We make field instruments for water authorities and survey firms and sell them through dealers. Our customers need a small uncrewed inflatable catamaran that fetches water samples and takes readings where sending people out is slow or unsafe.

1. Volume: about 100 boats a year.
2. Bring back two separate samples of at least 4 L each from one trip. Fill each within 12 minutes, and rinse the line at each site first.
3. Draw the water at least 150 mm below the surface. Touching weed or the bed must not break anything.
4. At the same point, carry our customers' water sonde (30 mm diameter, 190 mm long, 0.26 kg, RS-485) and a further sensor of 0.5 kg. Leave at least four spare sensor ports.
5. Payload 35 kg. The everyday load is two full samples.
6. Four hours of survey at 1 m/s on one charge; 3 m/s flat out without samples.
7. Turn on the spot.
8. Float in 250 mm of water with both samples full.
9. Assembled, at most 1.1 m long and 0.9 m wide; at most 20 kg without samples.
10. One person puts it together at the bank without tools. Dealers exchange a drive unit with hand tools.
11. Fresh and brackish water, rain and sun. Electronics sealed to IP67.
12. Radio control and live forward video, rated for 20 km in line of sight, plus depth sounding.
13. A stop on the boat, and one by radio, must end all drive while the radio link stays alive.

We have a general workshop for metalwork, welding, bonding and assembly. Our regular suppliers cover machining, sheet work, castings, plastics moulding and printing, technical textiles, surface finishing, electronics and catalogue parts.

**Design reasoning**

**What the boat must float**

The boat will weigh 16 to 19 kg and two full samples add about 10 kg, so the everyday displacement is 29 L. The 35 kg payload makes it 54 L. I want a quarter of the floats in reserve, which asks for 54 / 0.75 = 72 L.

I size both floats and frame for 35 kg (343 N). Floats 110 mm thick would hold 38 L, with the decks awash at about 20 kg of payload. On the same core plan, 165 mm gives 72 L.

**Main choices**

| Question | Chosen | Alternative | Why it loses |
|---|---|---|---|
| Floats | Flat drop-stitch, 165 mm thick, 36 L each | Round tubes | At the 1.1 m length limit each needs 204 mm diameter, and a round top needs saddles under the frame |
| Steering | Two fixed thrusters, 582 mm apart | One thruster and a rudder | It turns only while driving ahead |
| Intake | Arm that swings up under the deck | Fixed pipe | It would end 31 mm below the thrusters: 34 mm off the bed in 250 mm of water, and first to touch ashore |
| Pump | Peristaltic, above deck | Submerged impeller pump | It leaves the line open when it stops, and its turns don't meter the sample |

**Floats and a frame that comes apart**

Each float is a bought drop-stitch core between two coated-cloth skins, which meet at the middle plane. A tape inside and a band outside bridge the seam. Four bonded mounts, two per float, take the rails. The core is drawn 163 mm thick, but the parts list names 150 mm cloth, which would cost about 2 L over both floats; the thickness is to be settled with the weaver before ordering. Thick floats carry the deck high, so the echo sounder hangs on a 206 mm bracket, which keeps its face about 40 mm under water.

The frame is 30 x 30 x 1.2 stainless tube: two cross beams with three trays welded between them, on two loose rails. Eight identical M8 knobs hold it together. Slots in the rails let the deck move 33 mm each way for trim, until the pins of the sliding nuts stop it.

With 343 N at mid-span shared by two beams on 582 mm supports, each sees 171.5 x 0.582 / 4 = 25 N m. Through the bow beam's bolt holes the section modulus is about 980 mm³, so the stress is about 25 MPa, at most 75 beside a hole, against a yield of about 210.

**Thrust and turning**

A 76 mm propeller of 70 mm pitch runs in a 78 mm duct under each float. At 3,800 rpm it advances 3,800 / 60 x 0.070 = 4.4 m/s, which leaves a third for slip at 3 m/s. The motor is a flooded outrunner on two water-wetted plastic bushes. It needs no shaft seal or gearing.

I estimate 45 N of thrust per side. Astern is limited to half, because more could pull the bows under at full payload. To turn on the spot, one side pushes 22.5 N ahead and the other 22.5 N astern: 22.5 x 0.582 = 13 N m.

**Arm, clutch and stowing**

The arm is the intake pipe itself, with the sonde clamped beside it. On the pipe's other side a grooved clamp takes the further sensor, 25 to 45 mm across, which two hook-and-loop ties from the box are to hold; they aren't in the parts list yet. Hanging down, the strainer draws from about 170 mm below the surface. For that the pivot sits 84 mm under the stern beam; 40 mm higher, the strainer would miss the 150 mm by about 20.

| Arm load | Torque |
|---|---|
| 0.5 kg sensor, at worst at the strainer's tip, 274 mm (its clamp sits at 160 mm) | 1.3 N m |
| Sonde, pipe and strainer, held level | 0.7 N m |
| Pushing into the stowing clip, 10 N at 222 mm | 2.2 N m |
| Total when stowing | 4.2 N m |
| Servo, continuous | 4 N m |
| Clutch slips | 5 N m |

Stowing briefly exceeds the continuous rating but stays below the clutch. The clutch is a tolerance ring between servo and hub, so weed or the bed folds the arm astern and spares the gears. At 5 N m the 12 x 1.5 pipe sees 5,000 / 116 = 43 MPa; it yields at about 200. The hub runs in its own two bushes, so the servo carries torque only.

Drag on arm and sonde is about 0.8 N m at 1 m/s and grows with speed squared. The clutch would slip near 2.5 m/s, so fast runs are made with the arm stowed. A further sensor 45 mm across and as long as the sonde brings the drag to about 1.7 N m at 1 m/s, and the clutch would then slip near 1.7 m/s.

With the extra sensor the stowed arm pulls about 9 N on a clip that lets go at 10 N, so a jolt could drop it on the hand of whoever carries the boat. For carrying, a hook-and-loop strap therefore ties the pipe to the deck's middle web. Afloat the strap is parked flat round the deck's webs; left on the arm by mistake, it only makes the clutch slip.

**One pump, two samples**

Three rollers squeeze a 4.8 x 8 silicone tube and move 1.5 ml a turn, or 0.45 L/min at 300 rpm. Four litres take 9 minutes. The gear motor gives 0.6 N m; what the tube needs is to be measured.

A bought manifold of three valves sends water to either canister or overboard. At rest both canisters are shut and the flush way is open. A speed sensor counts turns to meter the sample. There is no level sensor, so each cap has an overflow.

**Power, stop and leads**

Two 14.8 V, 12 Ah packs hold 355 Wh. Each feeds one thruster through its own fuse and contactor pole, so they are never in parallel. Diodes join them only for the electronics, pump, arm and valves. The stop button, or the control board on a radio command, cuts pump, arm, valves and contactor coil; the radio is fed separately.

Batteries, controllers and radio sit in a bought IP67 case, 376 x 256 x 158. Its studs pass through the floor on bonded seals, with blind threads inside. Fourteen sealed sockets take the outside leads, five of them spare sensor ports. Outside leads are 7 mm thick; the long ones are clipped under beams, deck and floats. The sonde's lead ends in a free loop that follows the arm.

**How the pieces are made at 100 boats a year**

Most pieces run at 100 to 400 a year, which suits cutting, folding, turning and printing without moulds.

| Pieces | Material | Process and what it asks |
|---|---|---|
| Skins, tapes, bands | Coated cloth | Stretched over a form; seams butted and taped |
| Rails, beams | Stainless 304 | Sawn tube, milled slots, polished |
| Trays, camera bracket | Stainless 304 | Laser and bend; edges broken for handling |
| Equipment plate, shelf, battery clamps and cradles | Aluminium 5052 | Laser; clamps and cradles folded |
| Ducts, propellers, nose cones, sockets, pump housing, arm yoke | PA12 | Powder printed; metal inserts for repeated screws |
| Shafts, collars, bearing tubes, arm hub, clutch cup | Stainless 316 | Turned; shafts ground; collars, bearing tubes and cup reamed |
| Pump foot, column, carrier | Aluminium 6061 and 6063 | Turned; column from tube |
| Deck pads | EVA foam | Cut flat |

Bought: motors, servo, valves, sonde, camera, radio, batteries, case, canisters, hoses, connectors and fasteners.

**Assembly and service**

1. Close and air-test the floats, then bond on mounts and thruster sockets.
2. Build the thrusters on the bench and screw them under the floats.
3. Weld and polish the deck frame; bolt on the case and fit its electronics.
4. Add camera, arm, valves and pump.
5. At the bank, fit rails and floats with the knobs, strap on the canisters and plug in hoses and leads.

A thruster comes off with two M5 screws and one plug, once its lead is pulled out of two snap-in clips.

**Check against the brief**

| Need | Verdict |
|---|---|
| 1. 100 a year | Met: no moulds, only forms for the float cloth |
| 2. Two samples, 4 L, 12 min, rinsed | Met by calculation if the pump holds 300 rpm, to be tested: nominal 5 L canisters, 9 min for 4 L, flush valve |
| 3. Depth; contact | Depth met, about 170 mm; clutch to be tested. It can't slip sideways, so pipe and yoke must be worked out for a snag from the side |
| 4. Sensors, four ports | Sonde and ports met: five spare, and four once the further sensor has taken one. The arm can lift the further sensor and has a clamp for it, for bodies 25 to 45 mm across; its ties must be added to the parts list, and stowing with it is to be tested |
| 5. Payload 35 kg | Met by calculation: 72 L of floats for 54 L, a quarter in reserve as drawn, 23% with the listed cloth. The frame bears 35 kg |
| 6. Four hours; 3 m/s | To be tested: 70 W x 4 h = 280 Wh of 355 Wh; pitch speed 4.4 m/s |
| 7. Turn on the spot | Met by calculation, 13 N m |
| 8. 250 mm of water | Met with the arm stowed: about 185 mm loaded |
| 9. Size and mass | Size met: 1.04 x 0.87 m over the rings. Mass not shown: 16 kg budget, up to 19 kg with coated cloth and leads, too near 20 for an estimate; to be summed piece by piece before release, and to be weighed |
| 10. No tools; drive exchange | Met, apart from an air pump for the floats: knobs, straps and plugs; two screws per drive |
| 11. Water and weather; IP67 | Not met at the pump; the case is to be tested with all sockets fitted. Rinse after brackish water. The pump's motor and speed sensor stand above an open 3 mm drain, so IP67 is missed there until the motor is sealed. Heat in the dark case under the sun is still to be calculated |
| 12. Radio, video, depth | Equipment fitted. With both samples full the lens is about 95 mm above the water, so the view in waves is to be tested; 20 km is the radio's rating, to be tested low over water. With the boat's aerials 0.3 m up, the horizon asks for a shore aerial about 19 m high: 4.12 x (√0.3 + √19) = 20 km |
| 13. Stop | Met by the circuit |

Weak spots that stay open:

- **Puncture.** One holed float leaves 36 L, all on one side. The buyer has yet to say whether each float needs a second chamber.
- **Stowing clip.** The carrying strap guards the hand only if it is put on. A catch that locks the arm must be added.
- **Ashore.** The boat rests on ducts and bows, tilted 9 degrees, so the arm must be stowed. I have to ask the buyer about a stand.

design.py (build123d, millimetres) builds the pieces and their assembly, and ends with product, the parts list, where each made piece names the folder of its shop programs. Its other words: bodies: what moves as one, the first standing still; joins: how the copies of a body hold; joints: a tree, each at 0 in the pose drawn; after: joints that move first; holds_by: the pair that keeps a setting, or hand, or load; cables: drawn only; order: each copy with the way it comes from, and how far; show: about six seconds of the product at work; bends: pressed aside as the other moves; carries: the load of its use; yearly: how many are made in a year; spec: the ratings, loads, sizes and flows of such a product; drives: what moves each axis; tools: tool points with their payload; balances: it walks, flies, swims or balances. Part 1 of 4:

FILE: design.py
"""Inflatable water-sampling catamaran. The bow points to -y, starboard is -x, z = 0 is the underside of the thruster ducts."""

import math

from build123d import *


BASE = (Align.CENTER, Align.CENTER, Align.MIN)
HANG = (Align.CENTER, Align.CENTER, Align.MAX)
SIDES = (-1, 1)  # starboard, port
UP, DOWN, FORE, AFT, PORT, STARBOARD = (0, 0, 1), (0, 0, -1), (0, -1, 0), (0, 1, 0), (1, 0, 0), (-1, 0, 0)
CLEAR = {3: 3.4, 4: 4.5, 5: 5.5, 8: 9}  # clearance holes
CLINCH_HOLE = {3: 4.2, 4: 5.4}
INSERT_HOLE = {3: 4, 4: 5, 5: 6}
PILOT = 2.3  # for 2.9 thread-forming screws

# Floats: a flat drop-stitch core with a half-round edge
FLOAT_X, FLOAT_Z, FLOAT_T = 291, 199.5, 165
CORE_HALF, CORE_END, STERN_R, BOW_R, BOW_START = 52, 433, 30, 12, -200
CLOTH, THIN_CLOTH = 1, 0.5
SKIN_R, SEAM_LAP = 83, 25
BAND_HALF, TAPE_HALF = 46, 28
THREAD_PITCH, THREAD_D = 40, 1
VALVE_Y, VALVE_HOLE, VALVE_THREAD, VALVE_PATCH_D = 350, 42, 40, 112
PAD_HALF, PAD_END, PAD_SAG, PAD_T = 62, 187, 19, 2
BOW_PAD_HALF, BOW_PAD_END, PAD_GAP = 50, 222, 4
PATCH_W, PATCH_L, PATCH_R, PATCH_SHIFT = 104, 104, 30, 10
RING_YS, RING_PATCH_D, STERN_RING_RISE = (-172, 200), 54, 26
MOUNT_YS = (-280, 220)
MOUNT_D, MOUNT_TOP_D, MOUNT_RIM, MOUNT_H = 70, 30, 3, 14
INSERT_D, INSERT_FLANGE_D, INSERT_FLANGE_T, GLUE_GAP = 16, 28, 2, 0.1
MOUNT_BORE, MOUNT_SEAT, INSERT_L, LEAD_IN = INSERT_D + GLUE_GAP, INSERT_FLANGE_D + 1, MOUNT_H - 0.5, 0.5
FLOAT_TOP = FLOAT_Z + FLOAT_T / 2

# Frame: polished square tube and three trays
TUBE, TUBE_WALL, TUBE_R = 30, 1.2, 2
RAIL_FROM, RAIL_TO, PLUG_HEAD, PLUG_DEPTH = -294, 234, 2, 9
RAIL_SLOTS = ((MOUNT_YS[0], -118), (96, MOUNT_YS[1]))
RAIL_DRAIN = 4
BEAM_HALF, BEAM_YS, CAP_T = 357, (-160, 138), 1
BOW_SLOT, STERN_SLOT = (260, 330), (260, FLOAT_X)
RIVET_HOLE, RIVET_SINK_D, ACCESS_HOLE = 7, 8, 9
MAST_BOLT_XS, P_CLIP_XS = (-20, 20), (-90, 90)  # through the bow beam
BOLT_SLEEVE_D, BOLT_SLEEVE_HOLE = 8, 8.2  # a sleeve stands on the tube's lower wall, so that the bolt can't crush the tube
P_CLIP_W, P_CLIP_T, P_CLIP_REACH = 12, 1.3, 11
SLIDE_NUT, NUT_PIN_Y, NUT_PIN, NUT_PIN_PROUD, NUT_WINDOW = (26, 40, 8), 12, (3, 10), 1, (30, 10)  # inside the rails
BACKING_PLATE = (40, 26, 3)  # inside the stern beam
KNOB_D, KNOB_H, KNOB_FOOT_D, KNOB_STUD = 48, 25, 28, 40
DECK_T, SIDE_TRAY_T, TRAY_DROP, TRAY_CORNER_R, EDGE_BREAK = 1.5, 1, 16, 3, 0.3
SIDE_TRAY_X, SIDE_TRAY_W, DECK_W = 290, 134, 396
DECK_WINDOW, DECK_WINDOW_XS, SIDE_WINDOW, WINDOW_R = (60, 170), (-132, -38, 38, 132), (84, 160), 15
STRAP_HOLE_DROP = 9
RAIL_Z = FLOAT_TOP + CLOTH + MOUNT_H + TUBE / 2
BEAM_Z = RAIL_Z + TUBE
DECK_Z = BEAM_Z + TUBE / 2
DECK_Y = sum(BEAM_YS) / 2
TRAY_L = BEAM_YS[1] - BEAM_YS[0] - TUBE
LEAD_D, SADDLE_W, SADDLE_T = 7, 16, 2
THRUSTER_LEAD_X, PUMP_LEAD_X, FLOAT_SADDLE = 146, -245, (250, 172)  # where clips hold the leads under the stern beam and the floats
PROBE_LEAD_X, DECK_SADDLE = -66, (-85, -10)  # where clips hold the probe's lead under the bow beam and the deck
COMPASS, COMPASS_X = (30, 26, 12), 338

# Canisters and straps
CAN_W, CAN_L, CAN_H, CAN_Y, CAN_WALL = 134, 218, 176, -19, 1.5
CAN_CORNER, CAN_SHOULDER, CAN_TAPER, CAN_WAIST = 18, 10, 4, 120
NECK_D, NECK_Y, CAP_D, CAP_H, CAP_TOP, CAP_WALL = 104, -39, 114, 22, 204, 2
HANDLE_W, HANDLE_TOP, HANDLE_R, HANDLE_YS = 36, 208, 6, (21, 99)
PORT_Y = 2
STRAP_W, STRAP_T, STRAP_Y, STRAP_TAIL = 25, 1.5, 31, 18
BUCKLE_BAR_D, BUCKLE_BAR_Z, STRAP_TIP, KEEPER_Z, KEEPER_W, KEEPER_T = 3, 40, 5, 150, 12, 0.6
BUCKLE_ZS, HOOK_WIRE, CAM_BITE = (32, 68), 3, 0.2
HOSE_D, HOSE_BORE, BARB_L, PORT_HOSE_Z = 10, 6, 12, 463
MANIFOLD, MANIFOLD_X, MANIFOLD_EAR, MANIFOLD_WAY_Y, MANIFOLD_WAY_D = (96, 26, 30), -160, 68, 14, 4
VALVE_XS, COIL_D, COIL_L = (-32, 0, 32), 26, 34  # starboard canister, port canister, flush

# Hard case, about the middle of its floor
CASE_Y, CASE_W, CASE_L, CASE_SEAM, CASE_WALL, CASE_R = -10, 360, 240, 120, 3, 16
RIM, RIM_H, RIM_R = 8, 8, 28
BEAD_Z, BEAD_H, BEAD_PROUD = 101, 3, 1.5  # round the base, under its rim
LID_TOP, LID_INSET, LID_EDGE_R, LID_SWING, LID_HEEL = 156, 5, 16, 100, (-7, 12)
LID_STOP = Vector(0, *LID_HEEL).rotate(Axis.X, LID_SWING).Z
LID_BAND, LID_BAND_H, LID_BAND_STEP = (84, 134), 2, 83
RIB_XS, RIB_T, RIB_CREST_R = (86, 103, 120, 137), 4, 10
HINGE_Y, KNUCKLE_R, CASE_PIN_D = -135, 6, 3
LATCH_Y, LATCH_Z, LATCH_SWING, LATCH_TAIL, CATCH_PAST = 134, 134, 25, (7, 7), 1
LATCH_STOP = Vector(0, *LATCH_TAIL).rotate(Axis.X, LATCH_SWING).Z
SEAL_GROOVE, SEAL_SECTION, SEAL_INSET = (4, 3), (4, 4.2), 5.5
LABEL, LABEL_T = (94, 54), 1
CASE_BOLTS, CASE_FOOT = [(x, y) for x in (-84, 84) for y in (-72, 96)], 3.5
CASE_Z = DECK_Z + CASE_FOOT
# Screw connectors, sizes SP21 and SP17: panel hole, ring diameter, places (x, z) on the bow wall
LARGE, SMALL = (21, 29), (17, 24)
LARGE_PLUGS = ((-148, 56), (148, 56), (-86, 84), (86, 84))  # starboard thruster, port thruster, pump, probe
SMALL_PLUGS = ((-43, 84), (0, 84), (43, 84))  # servo, camera, echo sounder
SPARES = ((-148, 24), (-60, 24), (0, 24), (60, 24), (148, 24))
STERN_PLUGS = ((-106, 40), (106, 40))  # on the stern wall: valves, compass
SOCKET_FLANGE, SOCKET_NOSE, SOCKET_TAIL, PLUG_END = 3, 16, 16, 66
BUTTONS, BUTTON_D, BUTTON_DEPTH = ((-104, 48), (104, 48)), 19, 30  # power, stop
AERIAL_X, AERIAL_Z, AERIAL_OUT, AERIAL_L, AERIAL_RISE, SMA_D = 154, 88, 38, 134, 15, 6.35
VENT_AT, VENT_D = (120, 70), 12  # on the stern wall
TAG_Y, TAG_L, TAG_W = -206, 42, 18

# Inside the case
POST_H, POST_STUD, POST_THREAD, SEAL_WASHER_T = 15, 16, 9, 1
PLATE_W, PLATE_YS, PLATE_T = 340, (-88, 110), 2
PLATE_Z = CASE_WALL + SEAL_WASHER_T + POST_H + PLATE_T
BATTERY, BATTERY_X, BATTERY_Y, FOAM_T, FOAM_SQUEEZED = (66, 146, 52), 132, 11, 5, 3.5
BATTERY_PLUG, BATTERY_PLUG_X, BATTERY_PLUG_DEPTH, BATTERY_POLE_Y = (10, 21, 28), -24, 8, 5.5  # XT90
CLAMP_W, CLAMP_T, CLAMP_FOOT, CLAMP_HOLE = 30, 2, 22, 88
CRADLE_L, CRADLE_H, BATTERY_PLAY, SIDE_PAD, SIDE_PAD_Z = 110, 18, 2.8, (28, 11, 2), 10
CLAMP_H = BATTERY[2] + 2 * FOAM_SQUEEZED
ESC, ESC_AT = (26, 50, 14), (64, 30)
CONTACTOR, CONTACTOR_AT, CONTACTOR_EAR, CONTACTOR_STUD = (40, 36, 26), (0, -52), 24, 10
FUSE, FUSE_AT, FUSE_EAR, FUSE_STUD = (20, 36, 22), (62, -52), 24, 11
SMALL_MODULE, SMALL_MODULE_AT, SMALL_MODULE_EAR = (12, 30, 14), (36, -50), 20  # the electronics' fuse to starboard, their diodes to port
BUS, BUS_AT, BUS_EAR = (56, 16, 14), (0, 26), 34
RADIO, RADIO_AT, RADIO_EAR = (60, 40, 20), (0, 84), 36
EAR_T, STUD_D, STUD_H = 3, 8, 7
SHELF_W, SHELF_YS, SHELF_POST_H = 180, (-14, 104), 60
SHELF_POSTS = [(x, y) for x in (-84, 84) for y in (-6, 82)]
SHELF_Z = PLATE_Z + SHELF_POST_H + PLATE_T
BOARD, BOARD_Y, BOARD_POST_H = (130, 66, 2), 21, 15
BOARD_HOLES = [(x, y) for x in (-60, 60) for y in (-28, 28)]
BOARD_PLUGS = {"supply": (-46, -26), "pump": (-22, -26), "servo": (0, -26), "probe": (21, -26), "stop": (45, -26),
               "coil": (-36, 26), "radio": (-20, 26), "autopilot": (4.5, 26), "leak": (33, 26), "valves": (46, 26)}
BOARD_Z = SHELF_Z + BOARD_POST_H
AUTOPILOT, AUTOPILOT_AT = (70, 40, 16), (-38, 80)
GNSS_D, GNSS_H, GNSS_AT = 44, 14, (52, 80)
LEAK, LEAK_AT, TAPE_T = (24, 10, 14), (30, -80), 1  # hangs under the plate, just clear of the floor
EAR_SCREWS = [*((CONTACTOR_AT[0], CONTACTOR_AT[1] + e * CONTACTOR_EAR) for e in SIDES),
              *((s * FUSE_AT[0], FUSE_AT[1] + e * FUSE_EAR) for s in SIDES for e in SIDES),
              *((s * SMALL_MODULE_AT[0], SMALL_MODULE_AT[1] + e * SMALL_MODULE_EAR) for s in SIDES for e in SIDES),
              *((BUS_AT[0] + e * BUS_EAR, BUS_AT[1]) for e in SIDES),
              *((RADIO_AT[0] + e * RADIO_EAR, RADIO_AT[1]) for e in SIDES)]
CLAMP_SCREWS = [(s * BATTERY_X, BATTERY_Y + e * CLAMP_HOLE) for s in SIDES for e in SIDES]

# Thrusters: z points forward along the shaft, y up, from the aft face of the stator base
THRUSTER_Y = 300
DUCT_R, DUCT_BORE_R, DUCT_LIP, DUCT_END, DUCT_SKIN = 49, 39, 12, -44, 1.3
DUCT_CHAMBERS, DUCT_DRAIN_D, DUCT_DRAIN_ZS = ((10, 70), (110, 170), (190, 260), (280, 350)), 4, (2, -26)  # from and to, in degrees
POD_D, BASE_L, NOSE_TIP, TAIL_FROM, TAIL_TIP = 42, 12, 50, -35, -62
STRUT_PAD, STRUT_END, STRUT_SEAT = 10, 44, 46.5
BEARING_TUBE_D, BEARING_TUBE_FIT, BEARING_TUBE_L, BEARING_COLLAR_D, BEARING_SEAT = 12, 11.95, 22, 15, 12.4
SHAFT_D, SHAFT_L, BUSH_OD = 6, 49, 8
SHAFT_FIT, SHAFT_PRESS, SHAFT_SEAT, SHAFT_TAIL = 5.97, 6.02, 4.8, 2.5
CIRCLIP_GROOVE, CIRCLIP_T, CIRCLIP_ROOM = (5.7, 0.8), 0.7, 13  # DIN 471, 6 x 0.7
STATOR_D, STATOR_ZS = 30, (-3, -21)
BELL_D, BELL_END, BELL_SCREW_R = 37, -28, 11
PROP_D, PROP_PITCH, PROP_PLATE, BLADES, BLADE_Z = 76, 70, 3, 3, -16
BLADE_ROWS = ((15, 24, 3.2), (23, 30, 2.6), (31, 34, 2), (39, 26, 1.4))  # radius, chord, thickness
COLLAR_D, COLLAR_L, COLLAR_GROOVE, END_PLAY = 14, 7, (5.4, 3.6), 0.4
COLLAR_Z = BASE_L + 1 + (END_PLAY + COLLAR_L) / 2
NOSE_SCREW_X, LEAD_Y, LEAD_HOLE = 14, (STATOR_D - LEAD_D) / 2, LEAD_D + 0.6
NOSE_POCKET_W, NOSE_POCKET_WALL, NOSE_SEAT, NOSE_LEAD_LIP = 6.4, 1.3, BASE_L + 3.5, 30
BOSS_TOP, BOSS_Z, BOSS_PITCH = 52, -17, 19
BRACKET, BRACKET_Z, BRACKET_HOLE = (48, 160, 5), -6, 66
SOCKET, SOCKET_POCKET = (68, 180, 11), (32, 100)
THRUSTER_Z = FLOAT_Z - FLOAT_T / 2 - SOCKET[2] - BRACKET[2] - BOSS_TOP

# Peristaltic pump, from the middle of its foot
PUMP_AT = (-336, 126)
PUMP_BOLTS = [(x, BEAM_YS[1] - PUMP_AT[1]) for x in (-7, 7)]
PUMP_DRAIN, PUMP_DRAIN_D = (0, PUMP_BOLTS[0][1]), 3
COLUMN_D, COLUMN_WALL, FOOT_RIM, FOOT_H, GROMMET_Z, GROMMET_HOLE, GROMMET_GRIP = 40, 1.5, 3, 12, 20, 10, 0.5
FOOT_SPIGOT, LEAD_TIE_Y = COLUMN_D - 2 * (COLUMN_WALL + GLUE_GAP), 11
COLUMN_TOP, COLUMN_LEAD_L, COLUMN_LEAD_ANGLE, COLUMN_TIP_R, COLUMN_BLEND_R = 123, 2.5, 15, 0.4, 3  # lead-in for the head's O-ring, ISO 3601-2
COLUMN_TIP_D = COLUMN_D - 2 * COLUMN_LEAD_L * math.tan(math.radians(COLUMN_LEAD_ANGLE))
MOTOR_Z, MOTOR_D, MOTOR_L, MOTOR_BOSS_D, MOTOR_PCD, MOTOR_SHAFT_D = 120, 36, 90, 22, 28, 8
MOTOR_SHAFT_L, MOTOR_FLAT = 25, 13
HEAD_W, HEAD_R, HEAD_FROM, HEAD_TO, HEAD_FLOOR = 46, 4, 108, 168, 129
LIP_SEAL, LIP_SEAL_Z, HEAD_CORD, HEAD_GROOVE, HEAD_SET_Z, HEAD_DRAIN = (16, 5), 124.5, 2, (1.55, 2.7), 113, (12, 3)
COVER_W, COVER_FLANGE, COVER_TOP, COVER_SPIGOT, COVER_BORE = 36, 3, 194, 13, 32
CLIP_W, CLIP_T, CLIP_FROM, CLIP_LIP, CLIP_SCREW, CLIP_DIMPLE_ZS = 44, 3, 124, 4, (15.5, 130), (146, 162)
TRACK_R, TRACK_Z, PUMP_TUBE_D, PUMP_TUBE_BORE, PORT_SLOT, PORT_PAD = 19.5, 147, 8, 4.8, 8.4, (13, 14)
ROLLER_D, ROLLER_L, ROLLER_ORBIT, ROLLER_PIN_D, ROLLER_BORE, ROLLER_LEAD = 10, 14, 12, 3, 3.1, 1
CARRIER_D, TOP_CHEEK_D, CARRIER_BOSS_D, CARRIER_WAIST_D, CARRIER_ZS, CHEEK_T, CHEEK_GAP = 34, 30, 14, 12.4, (131, 165), 6.5, 15
CARRIER_BORE_L, SPINDLE_Z, SPINDLE_L, DOWEL_PLAY = 15, 151, 45, 0.03
CARRIER_SCREW_Z = TRACK_Z - (CHEEK_GAP + CHEEK_T) / 2
LEG_X = TRACK_R - PUMP_TUBE_D / 2

# Sampling arm, about its pivot under the stern beam
ARM_Z, ARM_SWING = 243, 170  # from stowed under the deck, through hanging at 90, to trailing astern
HUB_D, HUB_W, TRUNNION_D, TRUNNION_FIT, TRUNNION_ENDS = 25, 30, 16, 15.95, (-29, 42)
ARM_BUSH_OD, ARM_BUSH_L, WATERWAY_D, PIPE_SEAT = 18, 12, 4, 6
PIPE_D, PIPE_WALL, PIPE_BORE, PIPE_END, STRAINER_L = 12, 1.5, 12.1, 248, 26
YOKE_CHEEK, YOKE_R, YOKE_T, YOKE_SLEEVE_D, YOKE_SCREW_XS = (15.3, 26.3), 32, 6, 8, (-14, 56)
YOKE_TOP = BEAM_Z - TUBE / 2 - ARM_Z
STOP_PIN, STOP_PIN_D = (-23, 9.5), 5
SERVO, SERVO_FACE, SERVO_OFFSET, SERVO_EAR_X, SERVO_HOLES, SERVO_SHAFT_D = (48, 66, 30), 58, -17, 69, (76, 17), 8
SERVO_SEAT, CUP_D, CUP_XS, CUP_DEPTH, CUP_SCREW_XS = 13, 22, (28, 57), 15, (47, 53)
SLIP_GROOVE, SLIP_X, SLIP_RING_W, PRESS_FIT = (14, 10.2), 35, 10, 0.04
STOW_AT, STOW_CLIP_W, STOW_CLIP_T, STOW_WRAP, STOW_POST_H = 222, 12, 0.4, 40, 100
CARRY_STRAP_W, CARRY_STRAP_Y = 20, 46
SPIGOT_D, SPIGOT_NECK_D, SPIGOT_TAPER, SPIGOT_HEAD_L, WATERWAY_END, CROSS_WAY_D = 7.4, 6.4, 3, 4, 2, 6
PROBE_X, PROBE_D, PROBE_YS = -42, 30, (-282, -92)
PROBE_CLAMP_YS, PROBE_CLAMP_W, PROBE_CLAMP_T, PROBE_CLAMP_SCREW_X = (-200, -120), 16, 18, -16
SENSOR_CLAMP_Y, SENSOR_CLAMP_W, SENSOR_SEAT_X, SENSOR_SLIT = -160, 44, 38, 24
SENSOR_GROOVE, SENSOR_TIE, SENSOR_TIE_AT = (4, 7.5), (3, 11), (28.5, 14)

# Camera and echo sounder under the bow beam
MAST_W, MAST_T, MAST_FLANGE, MAST_FLANGE_W, MAST_L, MAST_Y = 36, 3, 30, 56, 206, -145
CAMERA, CAMERA_TOP, CAMERA_SCREW_ZS, CAMERA_LEAD_Z = (36, 28, 70), 303, (291, 255), 289
SOUNDER, SOUNDER_Z, SOUNDER_SCREW_XS = (34, 40, 24), 131, (-9, 9)
MAST_TOP = BEAM_Z - TUBE / 2

RIVET_XS = [*YOKE_SCREW_XS, *(MANIFOLD_X + e * MANIFOLD_EAR for e in SIDES)]  # in the stern beam's aft face


def facing(point, way, across=None):
    """A place whose z points along way."""
    return Location(Plane(origin=point, z_dir=way, x_dir=across))


def turned(profile):
    """A sketch in the XZ plane from (radius, z) corners, to be revolved about z."""
    with BuildSketch(Plane.XZ) as half:
        Polygon(*profile, align=None)
    return half.sketch


def bent(plane, corners, thickness):
    """The section of a strip whose middle runs through corners, bent at an inside radius of one thickness."""
    with BuildSketch(plane) as section:
        with BuildLine():
            FilletPolyline(*corners, radius=1.5 * thickness)
        trace(line_width=thickness)
    return section.sketch


def barb(start, way, bore):
    """The (radius, z) corners of a hose barb, from its root to its tip."""
    r = bore / 2
    return [(r, start), (r, start + way * (BARB_L - 5)), (r + 0.4, start + way * (BARB_L - 4)), (r - 0.2, start + way * BARB_L)]


# ---------------------------------------------------------------- floats

def half_plan(margin=0):
    """The port half of a float's flat core, from stern to bow, grown by margin."""
    run, rise = BOW_START + CORE_END - BOW_R, CORE_HALF - BOW_R
    sweep_r = (run ** 2 + rise ** 2) / (2 * rise) + BOW_R
    angle = math.asin(run / (sweep_r - BOW_R))
    shoulder = (CORE_HALF - sweep_r + (sweep_r + margin) * math.cos(angle), BOW_START - (sweep_r + margin) * math.sin(angle))
    side, end = CORE_HALF + margin, CORE_END + margin
    with BuildLine(mode=Mode.PRIVATE) as plan:
        Line((0, end), (CORE_HALF - STERN_R, end))
        RadiusArc((CORE_HALF - STERN_R, end), (side, CORE_END - STERN_R), STERN_R + margin)
        Line((side, CORE_END - STERN_R), (side, BOW_START))
        RadiusArc((side, BOW_START), shoulder, sweep_r + margin)
        RadiusArc(shoulder, (0, -end), BOW_R + margin)
    return plan.wire()


def float_plan(margin=0):
    half = half_plan(margin)
    with BuildSketch() as plan:
        with BuildLine():
            add(half)
            mirror(about=Plane.YZ)
        make_face()
    return plan.sketch


def edge_band(radius, thickness, half_height):
    """Cloth that lies round the port half of the float's edge."""
    path = half_plan()
    with BuildPart() as band:
        with BuildSketch(Plane.YZ.shift_origin((0, CORE_END, 0))):
            Circle(radius)
            Circle(radius - thickness, mode=Mode.SUBTRACT)
            Rectangle(radius + 1, 2 * half_height, align=(Align.MIN, Align.CENTER), mode=Mode.INTERSECT)
        sweep(path=path)
    return band.part


def seam_tape(end):
    """Inside the skins, lapping each by SEAM_LAP. Its two lengths meet amidships and the band's halves at bow and stern, so two layers bridge every butt"""
    half = edge_band(SKIN_R - CLOTH, THIN_CLOTH, SEAM_LAP)
    with BuildPart() as tape:
        add(half)
        mirror(about=Plane.YZ)
        split(bisect_by=Plane(origin=(0, 0, 0), z_dir=end), keep=Keep.TOP)
    return tape.part


def make_bow_seam_tape():
    return seam_tape(FORE)


def make_stern_seam_tape():
    return seam_tape(AFT)


def make_rail_band():
    return edge_band(SKIN_R + CLOTH, CLOTH, BAND_HALF)


def make_rail_tape():
    return edge_band(SKIN_R + CLOTH + THIN_CLOTH, THIN_CLOTH, TAPE_HALF)


def float_dish(radius, height, thickness=None):
    """The upper half of a float, flat at this height and round at its edge: solid, or as cloth of this thickness."""
    path, plan = half_plan(), float_plan()
    with BuildPart() as dish:
        with BuildSketch(Plane.YZ.shift_origin((0, CORE_END, 0))):
            Circle(radius)
            Rectangle(radius + 1, height, align=Align.MIN, mode=Mode.INTERSECT)
            if thickness:
                with BuildSketch(mode=Mode.SUBTRACT):
                    Circle(radius - thickness)
                    Rectangle(radius + 1, height - thickness, align=Align.MIN, mode=Mode.INTERSECT)
        sweep(path=path)
        mirror(about=Plane.YZ)
        extrude(Pos(0, 0, height) * plan, amount=thickness or height, dir=DOWN)
    return dish.part


def make_bottom_skin():
    """Drawn round the edge to the float's middle plane, where it meets the other skin between tape and band."""
    return float_dish(SKIN_R, FLOAT_T / 2, CLOTH)


def make_top_skin():
    dish = float_dish(SKIN_R, FLOAT_T / 2, CLOTH)
    with BuildPart() as skin:
        add(dish)
        with Locations((0, VALVE_Y, FLOAT_T / 2)):
            Hole(VALVE_HOLE / 2, 2 * CLOTH)
    return skin.part


def make_drop_stitch_core():
    """Two woven plies and the threads that keep them flat under pressure"""
    half, ply, inner = FLOAT_T / 2 - CLOTH, float_plan(5), float_plan().face()
    tufts = [(x * THREAD_PITCH, y * THREAD_PITCH) for x in (-1, 0, 1) for y in range(-10, 11) if x or y * THREAD_PITCH < VALVE_Y - VALVE_HOLE]
    with BuildPart() as core:
        for z in (-half, half - THIN_CLOTH):
            extrude(Pos(0, 0, z) * ply, amount=THIN_CLOTH, dir=UP)
        with Locations(*(p for p in tufts if inner.is_inside(p))):
            Box(THREAD_D, THREAD_D, 2 * half)
        with Locations((0, VALVE_Y, half)):
            Cylinder(VALVE_HOLE / 2, 2, mode=Mode.SUBTRACT)
    return core.part


def make_valve_patch():
    with BuildPart() as patch:
        Cylinder(VALVE_PATCH_D / 2, CLOTH, align=BASE)
        Hole(VALVE_HOLE / 2)
    return patch.part


def make_valve():
    """Halkey-Roberts valve with its bayonet cap on."""
    r = VALVE_THREAD / 2
    with BuildPart() as valve:
        revolve(turned([(0, -8), (r - 4, -8), (r - 4, -20), (r, -20), (r, 0), (38, 0), (38, 1.5), (28, 4), (26, 4), (26, 7), (24, 8), (0, 8)]))
        with Locations((0, 0, 8)):
            Box(6, 38, 4, align=BASE)  # grip of the cap
        with Locations((0, 0, -8)):
            Cylinder(4, 14, align=HANG)  # sprung stem
    return valve.part


def make_valve_cup():
    r = VALVE_THREAD / 2
    with BuildPart() as cup:
        revolve(turned([(0, -32), (r + 3, -32), (r + 3, -3), (32, -3), (32, 0), (r, 0), (r, -30), (0, -30)]))
        with Locations((0, 0, -24)):
            Box(60, 10, 6, mode=Mode.SUBTRACT)  # air ports
    return cup.part


def make_deck_pad():
    with BuildPart() as pad:
        with BuildSketch():
            with BuildLine():
                ThreePointArc((-PAD_HALF, PAD_END), (0, PAD_END - PAD_SAG), (PAD_HALF, PAD_END))
                mirror(about=Plane.XZ)
                for s in SIDES:
                    Line((s * PAD_HALF, -PAD_END), (s * PAD_HALF, PAD_END))
            make_face()
        extrude(amount=PAD_T, dir=UP)
    return pad.part


def make_bow_pad():
    hollow_r = (PAD_HALF ** 2 + PAD_SAG ** 2) / (2 * PAD_SAG)
    with BuildPart() as pad:
        with BuildSketch():
            with Locations((0, PAD_SAG - PAD_END - hollow_r)):
                Circle(hollow_r - PAD_GAP)
            with Locations((0, -BOW_PAD_END)):
                Rectangle(2 * BOW_PAD_HALF, PAD_END, align=(Align.CENTER, Align.MIN), mode=Mode.INTERSECT)
        extrude(amount=PAD_T)
    return pad.part


def make_mount_patch():
    with BuildPart() as patch:
        with BuildSketch():
            RectangleRounded(PATCH_W, PATCH_L, PATCH_R)
        extrude(amount=CLOTH)
    return patch.part


def make_mount_base():
    bore, seat = MOUNT_BORE / 2, MOUNT_SEAT / 2
    with BuildPart() as base:
        revolve(turned([(seat, 0), (MOUNT_D / 2, 0), (MOUNT_D / 2, MOUNT_RIM), (MOUNT_TOP_D / 2, MOUNT_H), (bore, MOUNT_H),
                        (bore, INSERT_FLANGE_T + LEAD_IN), (bore + LEAD_IN, INSERT_FLANGE_T), (seat, INSERT_FLANGE_T)]))
    return base.part


def make_mount_insert():
    """Takes the M8 stud of a knob, which draws the flange up into the base; the rail bears on the base."""
    with BuildPart() as insert:
        Cylinder(INSERT_FLANGE_D / 2, INSERT_FLANGE_T, align=BASE)
        Cylinder(INSERT_D / 2, INSERT_L, align=BASE)
        chamfer(insert.edges().group_by(Axis.Z)[-1], LEAD_IN)
        Hole(4)  # M8
    return insert.part


def make_ring_patch():
    """About the centre line of the float's edge; x points outward."""
    r = SKIN_R + CLOTH + THIN_CLOTH
    with BuildPart() as patch:
        Cylinder(r + CLOTH, 2 * RING_PATCH_D, rotation=(90, 0, 0))
        with BuildSketch(Plane.YZ):
            Circle(RING_PATCH_D / 2)
        extrude(amount=2 * r, mode=Mode.INTERSECT)
        with Locations((r + 3, 0, -4)):
            Cylinder(3.6, 20, rotation=(90, 0, 0))  # webbing loop
            Cylinder(1.6, 20, rotation=(90, 0, 0), mode=Mode.SUBTRACT)
        Cylinder(r, 2 * RING_PATCH_D, rotation=(90, 0, 0), mode=Mode.SUBTRACT)
    return patch.part


def make_d_ring():
    x = SKIN_R + CLOTH + THIN_CLOTH + 3
    with BuildPart() as ring:
        with BuildLine(Plane.YZ.offset(x)) as wire:
            FilletPolyline((0, -4), (15, -4), (15, -11), radius=3)
            RadiusArc((15, -11), (0, -26), 15)
        with BuildSketch(Plane.XZ.shift_origin((x, 0, -4))):
            Circle(1.5)
        sweep(path=wire.wire())
        mirror(about=Plane.XZ)
    return ring.part


# ---------------------------------------------------------------- frame

def tube_section(plane):
    with BuildSketch(plane) as section:
        RectangleRounded(TUBE, TUBE, TUBE_R)
        RectangleRounded(TUBE - 2 * TUBE_WALL, TUBE - 2 * TUBE_WALL, TUBE_R - TUBE_WALL, mode=Mode.SUBTRACT)
    return section.sketch


def make_rail():
    """The slots let the deck slide fore and aft to trim the boat; the knobs clamp the setting, which is drawn fixed"""
    with BuildPart() as rail:
        extrude(tube_section(Plane.XZ.offset(-RAIL_TO)), amount=RAIL_TO - RAIL_FROM)
        with BuildSketch():
            for start, end in RAIL_SLOTS:
                with Locations((0, (start + end) / 2)):
                    SlotCenterToCenter(end - start, CLEAR[8], rotation=90)
        extrude(amount=TUBE, mode=Mode.SUBTRACT)
        with Locations(*((0, y) for y in MOUNT_YS)):
            Cylinder(CLEAR[8] / 2, TUBE, align=HANG, mode=Mode.SUBTRACT)
        Cylinder(RAIL_DRAIN / 2, TUBE, align=HANG, mode=Mode.SUBTRACT)
    return rail.part


def make_rail_plug():
    """z = 0 is the end of the tube; its ribs are drawn as they lie in the bore."""
    bore = TUBE - 2 * TUBE_WALL
    with BuildPart() as plug:
        with BuildSketch():
            RectangleRounded(TUBE, TUBE, TUBE_R)
        extrude(amount=PLUG_HEAD)
        fillet(plug.edges().group_by(Axis.Z)[-1], 1)
        with BuildSketch():
            RectangleRounded(bore - 3, bore - 3, 1)
            RectangleRounded(bore - 6, bore - 6, 1, mode=Mode.SUBTRACT)
        extrude(amount=-PLUG_DEPTH)
        with BuildSketch(*(Plane.XY.offset(-k * PLUG_DEPTH / 3) for k in (1, 2, 3))):
            RectangleRounded(bore, bore, TUBE_R - TUBE_WALL)
            Rectangle(bore - 4, bore - 4, mode=Mode.SUBTRACT)
        extrude(amount=1)
    return plug.part


def beam_holes(bow):
    """The drilled holes of a beam: (x, the face, diameter). A hole of RIVET_HOLE is countersunk for a flush rivet nut."""
    if bow:
        return [(x, face, d) for x in MAST_BOLT_XS + P_CLIP_XS for face, d in ((UP, BOLT_SLEEVE_HOLE), (DOWN, CLEAR[5]))]
    return [*((x, AFT, RIVET_HOLE) for x in RIVET_XS), (PUMP_AT[0] + PUMP_DRAIN[0], UP, PUMP_DRAIN_D),
            *((PUMP_AT[0] + x, face, d) for x, _ in PUMP_BOLTS for face, d in ((UP, CLEAR[4]), (DOWN, ACCESS_HOLE)))]


def cross_beam(slot, holes):
    """The slots set the floats' spacing, which is drawn fixed at its widest"""
    with BuildPart() as beam:
        extrude(tube_section(Plane.YZ), amount=BEAM_HALF - CAP_T, both=True)
        with BuildSketch():
            with Locations(*((s * sum(slot) / 2, 0) for s in SIDES)):
                SlotCenterToCenter(slot[1] - slot[0], CLEAR[8])
        extrude(amount=TUBE, both=True, mode=Mode.SUBTRACT)
        for x, face, d in holes:
            with Locations(facing((x, 0, 0), face) * Pos(0, 0, TUBE / 2)):
                if d == RIVET_HOLE:
                    CounterSinkHole(d / 2, RIVET_SINK_D / 2, TUBE / 2, 90)
                else:
                    Hole(d / 2, TUBE / 2)
    return beam.part


def make_bow_beam():
    return cross_beam(BOW_SLOT, beam_holes(bow=True))


def make_stern_beam():
    return cross_beam(STERN_SLOT, beam_holes(bow=False))


def make_beam_cap():
    with BuildPart() as cap:
        with BuildSketch():
            RectangleRounded(TUBE, TUBE, TUBE_R)
        extrude(amount=CAP_T)
    return cap.part


def make_backing_plate():
    """Stiffens the stern beam's wall under the pump"""
    with BuildPart() as plate:
        with BuildSketch():
            RectangleRounded(*BACKING_PLATE[:2], 3)
            with Locations(*((x, 0) for x, _ in PUMP_BOLTS)):
                Circle(CLEAR[4] / 2, mode=Mode.SUBTRACT)
            Circle(PUMP_DRAIN_D / 2, mode=Mode.SUBTRACT)
        extrude(amount=BACKING_PLATE[2])
    return plate.part


def make_slide_nut():
    """Its pin rides in the rail's slot, whose ends stop it."""
    with BuildPart() as nut:
        with BuildSketch():
            RectangleRounded(*SLIDE_NUT[:2], 3)
            Circle(4, mode=Mode.SUBTRACT)  # M8
            with Locations((0, NUT_PIN_Y)):
                Circle(NUT_PIN[0] / 2, mode=Mode.SUBTRACT)
        extrude(amount=SLIDE_NUT[2])
    return nut.part


def nut_seat(height):
    with BuildPart() as seat:
        with BuildSketch():
            RectangleRounded(*SLIDE_NUT[:2], 3)
            SlotOverall(*NUT_WINDOW, rotation=90, mode=Mode.SUBTRACT)
        extrude(amount=height)
    return seat.part


def make_nut_pad():
    """Squeezed between shoe and nut, it holds the nut up under the slot and where it was left."""
    return nut_seat(FOAM_T)


def make_nut_shoe():
    block = nut_seat(TUBE - 2 * TUBE_WALL - SLIDE_NUT[2] - FOAM_SQUEEZED)
    with BuildPart() as shoe:
        add(block)
        chamfer(shoe.faces().sort_by(Axis.Z)[0].outer_wire().edges(), 2)
    return shoe.part


def cut_edges(sheet, t):
    """The square edges along the outline and the windows of a folded sheet, on both its faces."""
    rim = sheet.faces().filter_by(lambda face: any(abs(edge.length - t) < 0.01 for edge in face.edges()))
    return rim.edges().filter_by(lambda edge: edge.length > t + 0.01)


def tray(width, t, side_holes, floor_holes, window, window_xs):
    """Top face at z = 0, with four flanges turned down; those at the ends are welded to the beams. Corners are rounded and cut edges broken, as the boat is carried by its frame."""
    x, y, flat = (width - t) / 2, (TRAY_L - t) / 2, 4 * t
    with BuildPart() as pan:
        extrude(bent(Plane.XZ, [(-x, -TRAY_DROP), (-x, -t / 2), (x, -t / 2), (x, -TRAY_DROP)], t), amount=(TRAY_L - flat) / 2, both=True)
        extrude(bent(Plane.YZ, [(-y, -TRAY_DROP), (-y, -t / 2), (y, -t / 2), (y, -TRAY_DROP)], t), amount=(width - flat) / 2, both=True)
        fillet(pan.edges().group_by(Axis.Z)[0].group_by(SortBy.LENGTH)[0], TRAY_CORNER_R)
        with BuildSketch():
            with Locations(*((u, 0) for u in window_xs)):
                RectangleRounded(*window, WINDOW_R)
        extrude(amount=-t, mode=Mode.SUBTRACT)
        chamfer(cut_edges(pan.part, t), EDGE_BREAK)
        for v in side_holes:
            with Locations(facing((0, v, -STRAP_HOLE_DROP), PORT)):
                Cylinder(CLEAR[4] / 2, 2 * width, mode=Mode.SUBTRACT)
        for hole, d in floor_holes:
            with Locations(hole):
                Hole(d / 2, t)
    return pan.part


DECK_HOLES = [*(((x, y + CASE_Y - DECK_Y), CLEAR[5]) for x, y in CASE_BOLTS), ((0, BEAM_YS[1] - STOW_AT - DECK_Y), CLEAR[4])]
STRAP_HOLE_Y = CAN_Y + STRAP_Y - DECK_Y


def make_deck_tray():
    return tray(DECK_W, DECK_T, [], DECK_HOLES, DECK_WINDOW, DECK_WINDOW_XS)


def make_side_tray():
    return tray(SIDE_TRAY_W, SIDE_TRAY_T, [STRAP_HOLE_Y], [], SIDE_WINDOW, [0])


def make_knob():
    """Its foot reaches out to the tube's side walls. All eight are alike; the stud ends inside a float's mount."""
    with BuildPart() as knob:
        with BuildSketch(Plane.XY.offset(9)) as star:
            Circle(KNOB_D / 2)
            with PolarLocations(KNOB_D / 2 + 4, 7):
                Circle(7, mode=Mode.SUBTRACT)
            fillet(star.vertices(), 3)
        extrude(amount=KNOB_H - 9)
        with BuildSketch(Plane.XZ) as crown:
            Rectangle(KNOB_D / 2 + 1, KNOB_H, align=Align.MIN)
            chamfer(crown.vertices().sort_by(Axis((0, 0, 0), (1, 1, 0)))[-1], 5)
        revolve(axis=Axis.Z, mode=Mode.INTERSECT)
        Cone(KNOB_FOOT_D / 2, KNOB_FOOT_D / 2 + 0.5, 9, align=BASE)
        Cylinder(4, KNOB_STUD, align=HANG)
        with Locations((0, 0, KNOB_H)):
            Cylinder(7, 5, align=HANG, mode=Mode.SUBTRACT)
    return knob.part


def make_cable_clip():
    """A lead along y snaps into it"""
    with BuildPart() as clip:
        with BuildSketch(Plane.XZ):
            with Locations((0, SADDLE_T + LEAD_D / 2)):
                Circle(LEAD_D / 2 + 1.5)
                Circle(LEAD_D / 2, mode=Mode.SUBTRACT)
                Rectangle(0.8 * LEAD_D, LEAD_D, align=(Align.CENTER, Align.MIN), mode=Mode.SUBTRACT)
        extrude(amount=SADDLE_W / 4, both=True)
        Box(SADDLE_W, SADDLE_W, SADDLE_T - 0.2, align=BASE)
    return clip.part


def make_p_clip():
    """Hangs from z = 0 by its bolt and grips a lead along y"""
    with BuildPart() as clip:
        with BuildSketch(Plane.XZ):
            with Locations((P_CLIP_REACH, 0)):
                Circle(LEAD_D / 2 + P_CLIP_T, align=(Align.CENTER, Align.MAX))
                Rectangle(P_CLIP_REACH + P_CLIP_W / 2, 2 * P_CLIP_T, align=Align.MAX)
            with Locations((P_CLIP_REACH, -P_CLIP_T - LEAD_D / 2)):
                Circle(LEAD_D / 2, mode=Mode.SUBTRACT)
        extrude(amount=P_CLIP_W / 2, both=True)
        Hole(CLEAR[5] / 2)
    return clip.part


def make_compass():
    """Potted, on the far end of the stern beam, away from the batteries' leads"""
    body = module(COMPASS)
    with BuildPart() as compass:
        add(body)
        with Locations(facing((0, COMPASS[1] / 2, COMPASS[2] / 2), AFT)):
            Cylinder(LEAD_D / 2 + 1.5, 4, align=BASE)  # gland
    return compass.part


# ---------------------------------------------------------------- canisters, straps and hoses

def carboy(inset):
    with BuildPart() as body:
        for z, taper in ((inset, CAN_TAPER), (CAN_WAIST, 0), (CAN_H - inset, 0)):
            with BuildSketch(Plane.XY.offset(z)):
                RectangleRounded(CAN_W - 2 * (inset + taper), CAN_L - 2 * (inset + taper), CAN_CORNER - inset)
        loft(ruled=True)
        levels = body.edges().group_by(Axis.Z)
        fillet(levels[0] + levels[-1], CAN_SHOULDER - inset)
        with Locations((0, NECK_Y, CAN_H - 5)):
            Cylinder(NECK_D / 2 - 4 * inset, CAP_TOP - CAP_WALL - CAN_H + 5, align=BASE)
    return body.part


def make_canister():
    outside, room = carboy(0), carboy(CAN_WALL)
    length = HANDLE_YS[1] - HANDLE_YS[0]
    with BuildPart() as canister:
        with BuildSketch(Plane.XZ.offset(-HANDLE_YS[1])) as bar:
            with Locations((0, CAN_H - 1)):
                Rectangle(HANDLE_W, HANDLE_TOP - CAN_H + 1, align=(Align.CENTER, Align.MIN))
            fillet(bar.vertices().group_by(Axis.Y)[-1], HANDLE_R)
        extrude(amount=length)
        with BuildSketch(Plane.YZ) as side:
            Polygon((HANDLE_YS[0], CAN_H - 1), (HANDLE_YS[1], CAN_H - 1), (HANDLE_YS[1], HANDLE_TOP + 1), (HANDLE_YS[0], HANDLE_TOP + 1), align=None)
            fillet(side.vertices().sort_by(Axis((0, 0, 0), (1, 1, 0)))[-1], 26)
            with Locations((sum(HANDLE_YS) / 2 - 2, CAN_H + 10)):
                SlotOverall(length - 22, 21, mode=Mode.SUBTRACT)  # room for the fingers
        extrude(amount=HANDLE_W, both=True, mode=Mode.INTERSECT)
        add(outside)
        add(room, mode=Mode.SUBTRACT)
    return canister.part


def make_canister_cap():
    """z = 0 is its top."""
    with BuildPart() as cap:
        Cylinder(CAP_D / 2 - 1, CAP_H, align=HANG)
        fillet(cap.edges().group_by(Axis.Z)[-1], 3)
        with Locations((0, 0, -CAP_H)):
            Cylinder(CAP_D / 2, 3, align=BASE)
            with PolarLocations(CAP_D / 2 - 1.1, 36):
                Box(2, 2.5, CAP_H - 4, align=BASE)  # grip ribs
            Cylinder(NECK_D / 2, CAP_H - CAP_WALL, align=BASE, mode=Mode.SUBTRACT)
        with Locations((0, PORT_Y - NECK_Y)):
            Hole(HOSE_D / 2 - 0.2)  # grips the hose
        with Locations((16, PORT_Y - NECK_Y - 4)):
            Hole(1.5)  # vent and overflow
    return cap.part


def strap_turn():
    """How far the strap turns over the canister's shoulder, in degrees, and the straight from there to the handle."""
    across = CAN_W / 2 - CAN_SHOULDER - HANDLE_W / 2 + HANDLE_R
    rise = HANDLE_TOP - HANDLE_R - CAN_H + CAN_SHOULDER
    span = math.hypot(across, rise)
    return math.degrees(math.atan2(across, rise) + math.asin((CAN_SHOULDER - HANDLE_R) / span)), math.sqrt(span ** 2 - (CAN_SHOULDER - HANDLE_R) ** 2)


def make_strap():
    """Screwed to the tray at +x. At -x it turns round the buckle's bar, and the tail by which it is drawn tight lies back up it. Flat webbing, drawn as it lies over the canister."""
    turn, _ = strap_turn()
    x, top, shoulder_z, back = (CAN_W + STRAP_T) / 2, HANDLE_TOP + STRAP_T / 2, CAN_H - CAN_SHOULDER, BUCKLE_BAR_D + STRAP_T
    with BuildPart() as strap:
        with BuildSketch(Plane.XZ):
            with BuildLine():
                shoulder = CenterArc((CAN_W / 2 - CAN_SHOULDER, shoulder_z), CAN_SHOULDER + STRAP_T / 2, 0, turn)
                handle = CenterArc((HANDLE_W / 2 - HANDLE_R, HANDLE_TOP - HANDLE_R), HANDLE_R + STRAP_T / 2, turn, 90 - turn)
                Line(shoulder @ 1, handle @ 0)
                Line(handle @ 1, (0, top))
                mirror(about=Plane.YZ)
                Line((x, -STRAP_TAIL), (x, shoulder_z))
                Line((-x, shoulder_z), (-x, BUCKLE_BAR_Z))
                CenterArc((-x - back / 2, BUCKLE_BAR_Z), back / 2, 180, 180)
                Line((-x - back, BUCKLE_BAR_Z), (-x - back, shoulder_z))
                tail = CenterArc((CAN_SHOULDER - CAN_W / 2, shoulder_z), CAN_SHOULDER + STRAP_T / 2 + back, 180, -turn)
                Line(tail @ 1, tail @ 1 + (tail % 1) * STRAP_TIP)
            trace(line_width=STRAP_T)
        extrude(amount=STRAP_W / 2, both=True)
        with Locations(facing((x, 0, -STRAP_HOLE_DROP), PORT)):
            Cylinder(CLEAR[4] / 2, 2 * STRAP_T, mode=Mode.SUBTRACT)
    return strap.part


def make_strap_keeper():
    """An elastic loop that is sewn to the strap and holds its tail; x = 0 is the side of the canister"""
    depth = 2 * STRAP_T + BUCKLE_BAR_D
    with BuildPart() as keeper:
        with BuildSketch():
            RectangleRounded(depth + KEEPER_T, STRAP_W + 2 * KEEPER_T, KEEPER_T, align=(Align.MAX, Align.CENTER))
            with Locations((-KEEPER_T, 0)):
                Rectangle(depth - KEEPER_T, STRAP_W, align=(Align.MAX, Align.CENTER), mode=Mode.SUBTRACT)
        extrude(amount=KEEPER_W / 2, both=True)
    return keeper.part


def make_buckle():
    """Cam buckle; x = 0 is the side of the canister."""
    low, high = BUCKLE_ZS
    middle, way = -STRAP_T - BUCKLE_BAR_D / 2, 2 * (STRAP_T - CAM_BITE) + BUCKLE_BAR_D
    with BuildPart() as buckle:
        with BuildSketch(Plane.XZ):
            Polygon((1.5, low), (1.5, high), (-8, high), (-12, high - 8), (-12, high - 14), (-7, low), align=None)
        extrude(amount=STRAP_W / 2 + 2, both=True)
        with Locations((middle, 0, BUCKLE_BAR_Z - BUCKLE_BAR_D - 1)):
            Box(way, STRAP_W + 1, high - low, align=BASE, mode=Mode.SUBTRACT)
        with BuildSketch(Plane.XZ):  # the bar, which is also the cam's anvil
            with Locations((middle, BUCKLE_BAR_Z + 8)):
                SlotCenterToCenter(16, BUCKLE_BAR_D + 2 * CAM_BITE, rotation=90)
        extrude(amount=STRAP_W / 2 + 1, both=True)
    return buckle.part


def make_buckle_hook():
    r, throat = HOOK_WIRE / 2, SIDE_TRAY_T / 2 + 0.5
    turn_z = math.sqrt(throat ** 2 - (SIDE_TRAY_T / 2 - EDGE_BREAK) ** 2) - TRAY_DROP
    with BuildPart() as hook:
        with BuildLine(Plane.XZ) as wire:
            Line((-r - 0.5, BUCKLE_ZS[0] - 12), (-r - 0.5, turn_z))
            turn = CenterArc((SIDE_TRAY_T / 2, turn_z), throat + r, 180, 180)
            Line(turn @ 1, turn @ 1 + (0, 8))
        with BuildSketch(Plane.XY.offset(BUCKLE_ZS[0] - 12)):
            with Locations((-r - 0.5, 0)):
                Circle(r)
        sweep(path=wire.wire())
        with BuildSketch(Plane.YZ.offset(-r - 0.5)):
            Polygon((-3, BUCKLE_ZS[0] - 20), (3, BUCKLE_ZS[0] - 20), (13, BUCKLE_ZS[0]), (-13, BUCKLE_ZS[0]), align=None)  # eye
            Polygon((0, BUCKLE_ZS[0] - 12), (7, BUCKLE_ZS[0] - 3), (-7, BUCKLE_ZS[0] - 3), align=None, mode=Mode.SUBTRACT)
        extrude(amount=r + 0.2, both=True)
    return hook.part


def hose(*legs):
    """Along edges that follow each other without a kink."""
    with BuildPart() as tube:
        for leg in legs:
            with BuildSketch(Plane(origin=leg @ 0, z_dir=leg % 0)):
                Circle(HOSE_D / 2)
                Circle(HOSE_BORE / 2, mode=Mode.SUBTRACT)
            sweep(path=leg)
    return tube.part


def on_manifold(x, z):
    return Vector(MANIFOLD_X + x, BEAM_YS[1] + TUBE / 2 + MANIFOLD_WAY_Y, BEAM_Z + z)


def fill_hose(side, rise, arch):
    """From its valve along the edges of rise, then in an arch through a cap, to hang inside the canister."""
    x, y, z = side * SIDE_TRAY_X, CAN_Y + PORT_Y, DECK_Z + CAP_TOP
    in_cap = Line((x, y, z + 2), (x, y, z - 40))
    return hose(*rise, Spline(rise[-1] @ 1, *arch, in_cap @ 0, tangents=(rise[-1] % 1, DOWN)), in_cap, TangentArc(in_cap @ 1, (x - 24, y + 6, z - 155), tangent=DOWN))


def make_starboard_hose():
    start = on_manifold(VALVE_XS[0], MANIFOLD[2] / 2)
    return fill_hose(-1, [Line(start, start + (0, 0, BARB_L))], [(-194, 158, 465), (-212, 124, 550), (-256, 78, 615), (-284, 22, 621)])


def make_port_hose():
    start = on_manifold(VALVE_XS[1], MANIFOLD[2] / 2)
    rise = FilletPolyline(start, (start.X, start.Y, PORT_HOSE_Z), (0, start.Y, PORT_HOSE_Z), radius=80).wire().order_edges()
    return fill_hose(1, rise, [(95, 164, 473), (158, 145, 505), (208, 103, 549), (252, 52, 581), (283, 2, 587)])


def pump_port(side, out=0):
    return Vector(PUMP_AT[0] + side * LEG_X, PUMP_AT[1] + HEAD_W / 2 + 2 * CLIP_T + out, DECK_Z + TRACK_Z)


def make_feed_hose():
    """From the pump to the valves, behind the canister"""
    end = on_manifold(-MANIFOLD[0] / 2, 0)
    return hose(*FilletPolyline(pump_port(1), pump_port(1, 44), (-258, 186, 451), end - (50, 0, 0), end, radius=28).wire().order_edges())


def make_intake_hose():
    """From the arm's hub to the pump."""
    corners = (-340, 236, 431), (-322, 264, 360), (-285, 276, 309), (-150, 262, 303), (-105, BEAM_YS[1], ARM_Z)
    return hose(*FilletPolyline(pump_port(-1), pump_port(-1, 34), *corners, (TRUNNION_ENDS[0] - 0.5, BEAM_YS[1], ARM_Z), radius=35).wire().order_edges())


def make_valve_manifold():
    """Three solenoid valves on one inlet; y = 0 is its back. Each canister's valve is shut without current, and the third, which flushes the line
    overboard, is open."""
    length, depth, height = MANIFOLD
    ports = [facing((-length / 2, MANIFOLD_WAY_Y, 0), STARBOARD), *(facing((x, MANIFOLD_WAY_Y, e * height / 2), (0, 0, e)) for x, e in zip(VALVE_XS, (1, 1, -1)))]
    with BuildPart() as spigot:
        revolve(turned([(0, 0), *barb(0, 1, HOSE_BORE), (0, BARB_L)]))
    with BuildPart() as manifold:
        Box(length, depth, height, align=(Align.CENTER, Align.MIN, Align.CENTER))
        fillet(manifold.edges().filter_by(Axis.Y), 2)
        with BuildSketch(Plane.XZ):
            SlotCenterToCenter(2 * MANIFOLD_EAR, 16)
            with Locations(*((e * MANIFOLD_EAR, 0) for e in SIDES)):
                Circle(CLEAR[5] / 2, mode=Mode.SUBTRACT)
        extrude(amount=-EAR_T)
        with Locations(*(facing((x, depth, 0), AFT) for x in VALVE_XS)):
            Cylinder(COIL_D / 2, COIL_L, align=BASE)
        chamfer(manifold.edges().group_by(Axis.Y)[-1], 1.5)
        with Locations((0, depth + COIL_L / 2, 0)):
            Box(VALVE_XS[-1] - VALVE_XS[0], 14, 14)  # potted bar that links the coils to one lead
        with Locations(facing((VALVE_XS[-1], depth + COIL_L, 0), AFT)):
            Cylinder(LEAD_D / 2 + 1.5, 4, align=BASE)  # gland
        with Locations(*ports):
            add(spigot.part)
        for port, reach in zip(ports, (length / 2 + VALVE_XS[-1], *(height / 2 for _ in VALVE_XS))):
            with Locations(port * Pos(0, 0, BARB_L)):
                Cylinder(MANIFOLD_WAY_D / 2, BARB_L + reach + MANIFOLD_WAY_D, align=HANG, mode=Mode.SUBTRACT)
    return manifold.part

# ---------------------------------------------------------------- hard case and its fittings

def on_bow_wall(x, z, out=0):
    """In the case's own coordinates; z of the place points out of the wall."""
    return Location(Plane.XZ.offset(CASE_L / 2 + out)) * Pos(x, z)


def on_stern_wall(x, z):
    return facing((x, CASE_L / 2, z), AFT, STARBOARD)


def rim_outline(z, inset=0, width=None):
    with BuildSketch(Plane.XY.offset(z)) as outline:
        RectangleRounded(CASE_W + 2 * (RIM - inset), CASE_L + 2 * (RIM - inset), RIM_R - inset)
        if width:
            RectangleRounded(CASE_W + 2 * (RIM - inset - width), CASE_L + 2 * (RIM - inset - width), RIM_R - inset - width, mode=Mode.SUBTRACT)
    return outline.sketch


RIB_SPAN = RIB_XS[-1] - RIB_XS[0] + RIB_T
RIB_MIDDLES = [s * (RIB_XS[0] + RIB_XS[-1]) / 2 for s in SIDES]


def make_case_base():
    wall_y, ledge, under = CASE_L / 2 - 1, CASE_SEAM + LID_STOP, CASE_SEAM - RIM_H
    with BuildPart() as base:
        with BuildSketch():
            RectangleRounded(CASE_W, CASE_L, CASE_R)
        extrude(amount=CASE_SEAM - RIM_H)
        fillet(base.edges().group_by(Axis.Z)[0], 8)
        extrude(rim_outline(CASE_SEAM - RIM_H), amount=RIM_H)
        with BuildSketch(Plane.XY.offset(BEAD_Z)):
            RectangleRounded(CASE_W + 2 * BEAD_PROUD, CASE_L + 2 * BEAD_PROUD, CASE_R + BEAD_PROUD)
        extrude(amount=BEAD_H)
        with BuildSketch(*(Plane.YZ.offset(x) for x in RIB_MIDDLES)):  # ledge that stops the open lid
            Polygon((-wall_y, ledge), (HINGE_Y - 14, ledge), (HINGE_Y - 14, ledge - 3), (-wall_y, ledge - 10), align=None)
        extrude(amount=RIB_SPAN / 2, both=True)
        with BuildSketch(*(Plane.YZ.offset(s * (a + b) / 2) for s in SIDES for a, b in zip(RIB_XS, RIB_XS[1:]))):  # hinge knuckles
            with Locations((HINGE_Y, CASE_SEAM)):
                Circle(KNUCKLE_R)
            Polygon((HINGE_Y - 4, ledge - 1), (-wall_y, ledge - 1), (-wall_y, CASE_SEAM - 1), (HINGE_Y - 4, CASE_SEAM - 1), align=None)
        extrude(amount=(RIB_XS[1] - RIB_XS[0] - RIB_T) / 2 - 0.5, both=True)
        with BuildSketch(*(Plane.YZ.offset(s * x) for s in SIDES for x in (RIB_XS[0], RIB_XS[-1]))):  # guards beside the latches
            Polygon((wall_y, 12), (wall_y + 5, 16), (LATCH_Y + 4, 95), (LATCH_Y + 4, CASE_SEAM - 1), (wall_y, CASE_SEAM - 1), align=None)
        extrude(amount=RIB_T / 2, both=True)
        with BuildSketch(*(Plane.YZ.offset(x) for x in RIB_MIDDLES)):  # catches, which reach just past the latches' pins
            Polygon((wall_y, under), (LATCH_Y + CATCH_PAST, under), (LATCH_Y + CATCH_PAST, under + 4), (wall_y, CASE_SEAM - 1), align=None)
        extrude(amount=RIB_SPAN / 2 - 1, both=True)
        with Locations(*((s * 62, wall_y + 8, 92) for s in SIDES)):
            Box(8, 16, 16)  # lugs of the handle
        with BuildSketch(Plane.XY.offset(CASE_WALL)):
            RectangleRounded(CASE_W - 2 * CASE_WALL, CASE_L - 2 * CASE_WALL, CASE_R - CASE_WALL)
        room = extrude(amount=CASE_SEAM, mode=Mode.PRIVATE)
        add(room.solid().fillet(5, room.edges().group_by(Axis.Z)[0]), mode=Mode.SUBTRACT)
        with Locations((0, HINGE_Y, CASE_SEAM)):
            Cylinder(CASE_PIN_D / 2 - 0.04, CASE_W, rotation=(0, 90, 0), mode=Mode.SUBTRACT)
        for places, d in ((LARGE_PLUGS, LARGE[0]), (SMALL_PLUGS + SPARES, SMALL[0]), (BUTTONS, BUTTON_D), ([(s * AERIAL_X, AERIAL_Z) for s in SIDES], SMA_D)):
            with Locations(*(on_bow_wall(x, z) for x, z in places)):
                Cylinder(d / 2 + 0.1, 2 * CASE_WALL + 1, mode=Mode.SUBTRACT)
        for places, d in (([VENT_AT], VENT_D), (STERN_PLUGS, SMALL[0])):
            with Locations(*(on_stern_wall(x, z) for x, z in places)):
                Cylinder(d / 2 + 0.1, 2 * CASE_WALL + 1, mode=Mode.SUBTRACT)
        with Locations(*CASE_BOLTS):
            Cylinder(CLEAR[5] / 2, CASE_WALL, align=BASE, mode=Mode.SUBTRACT)
    return base.part


def lid_dome(inset, top):
    with BuildPart() as dome:
        extrude(rim_outline(CASE_SEAM, inset), amount=top - CASE_SEAM)
        fillet(dome.edges().group_by(Axis.Z)[-1], LID_EDGE_R + LID_INSET - inset)
    return dome.part
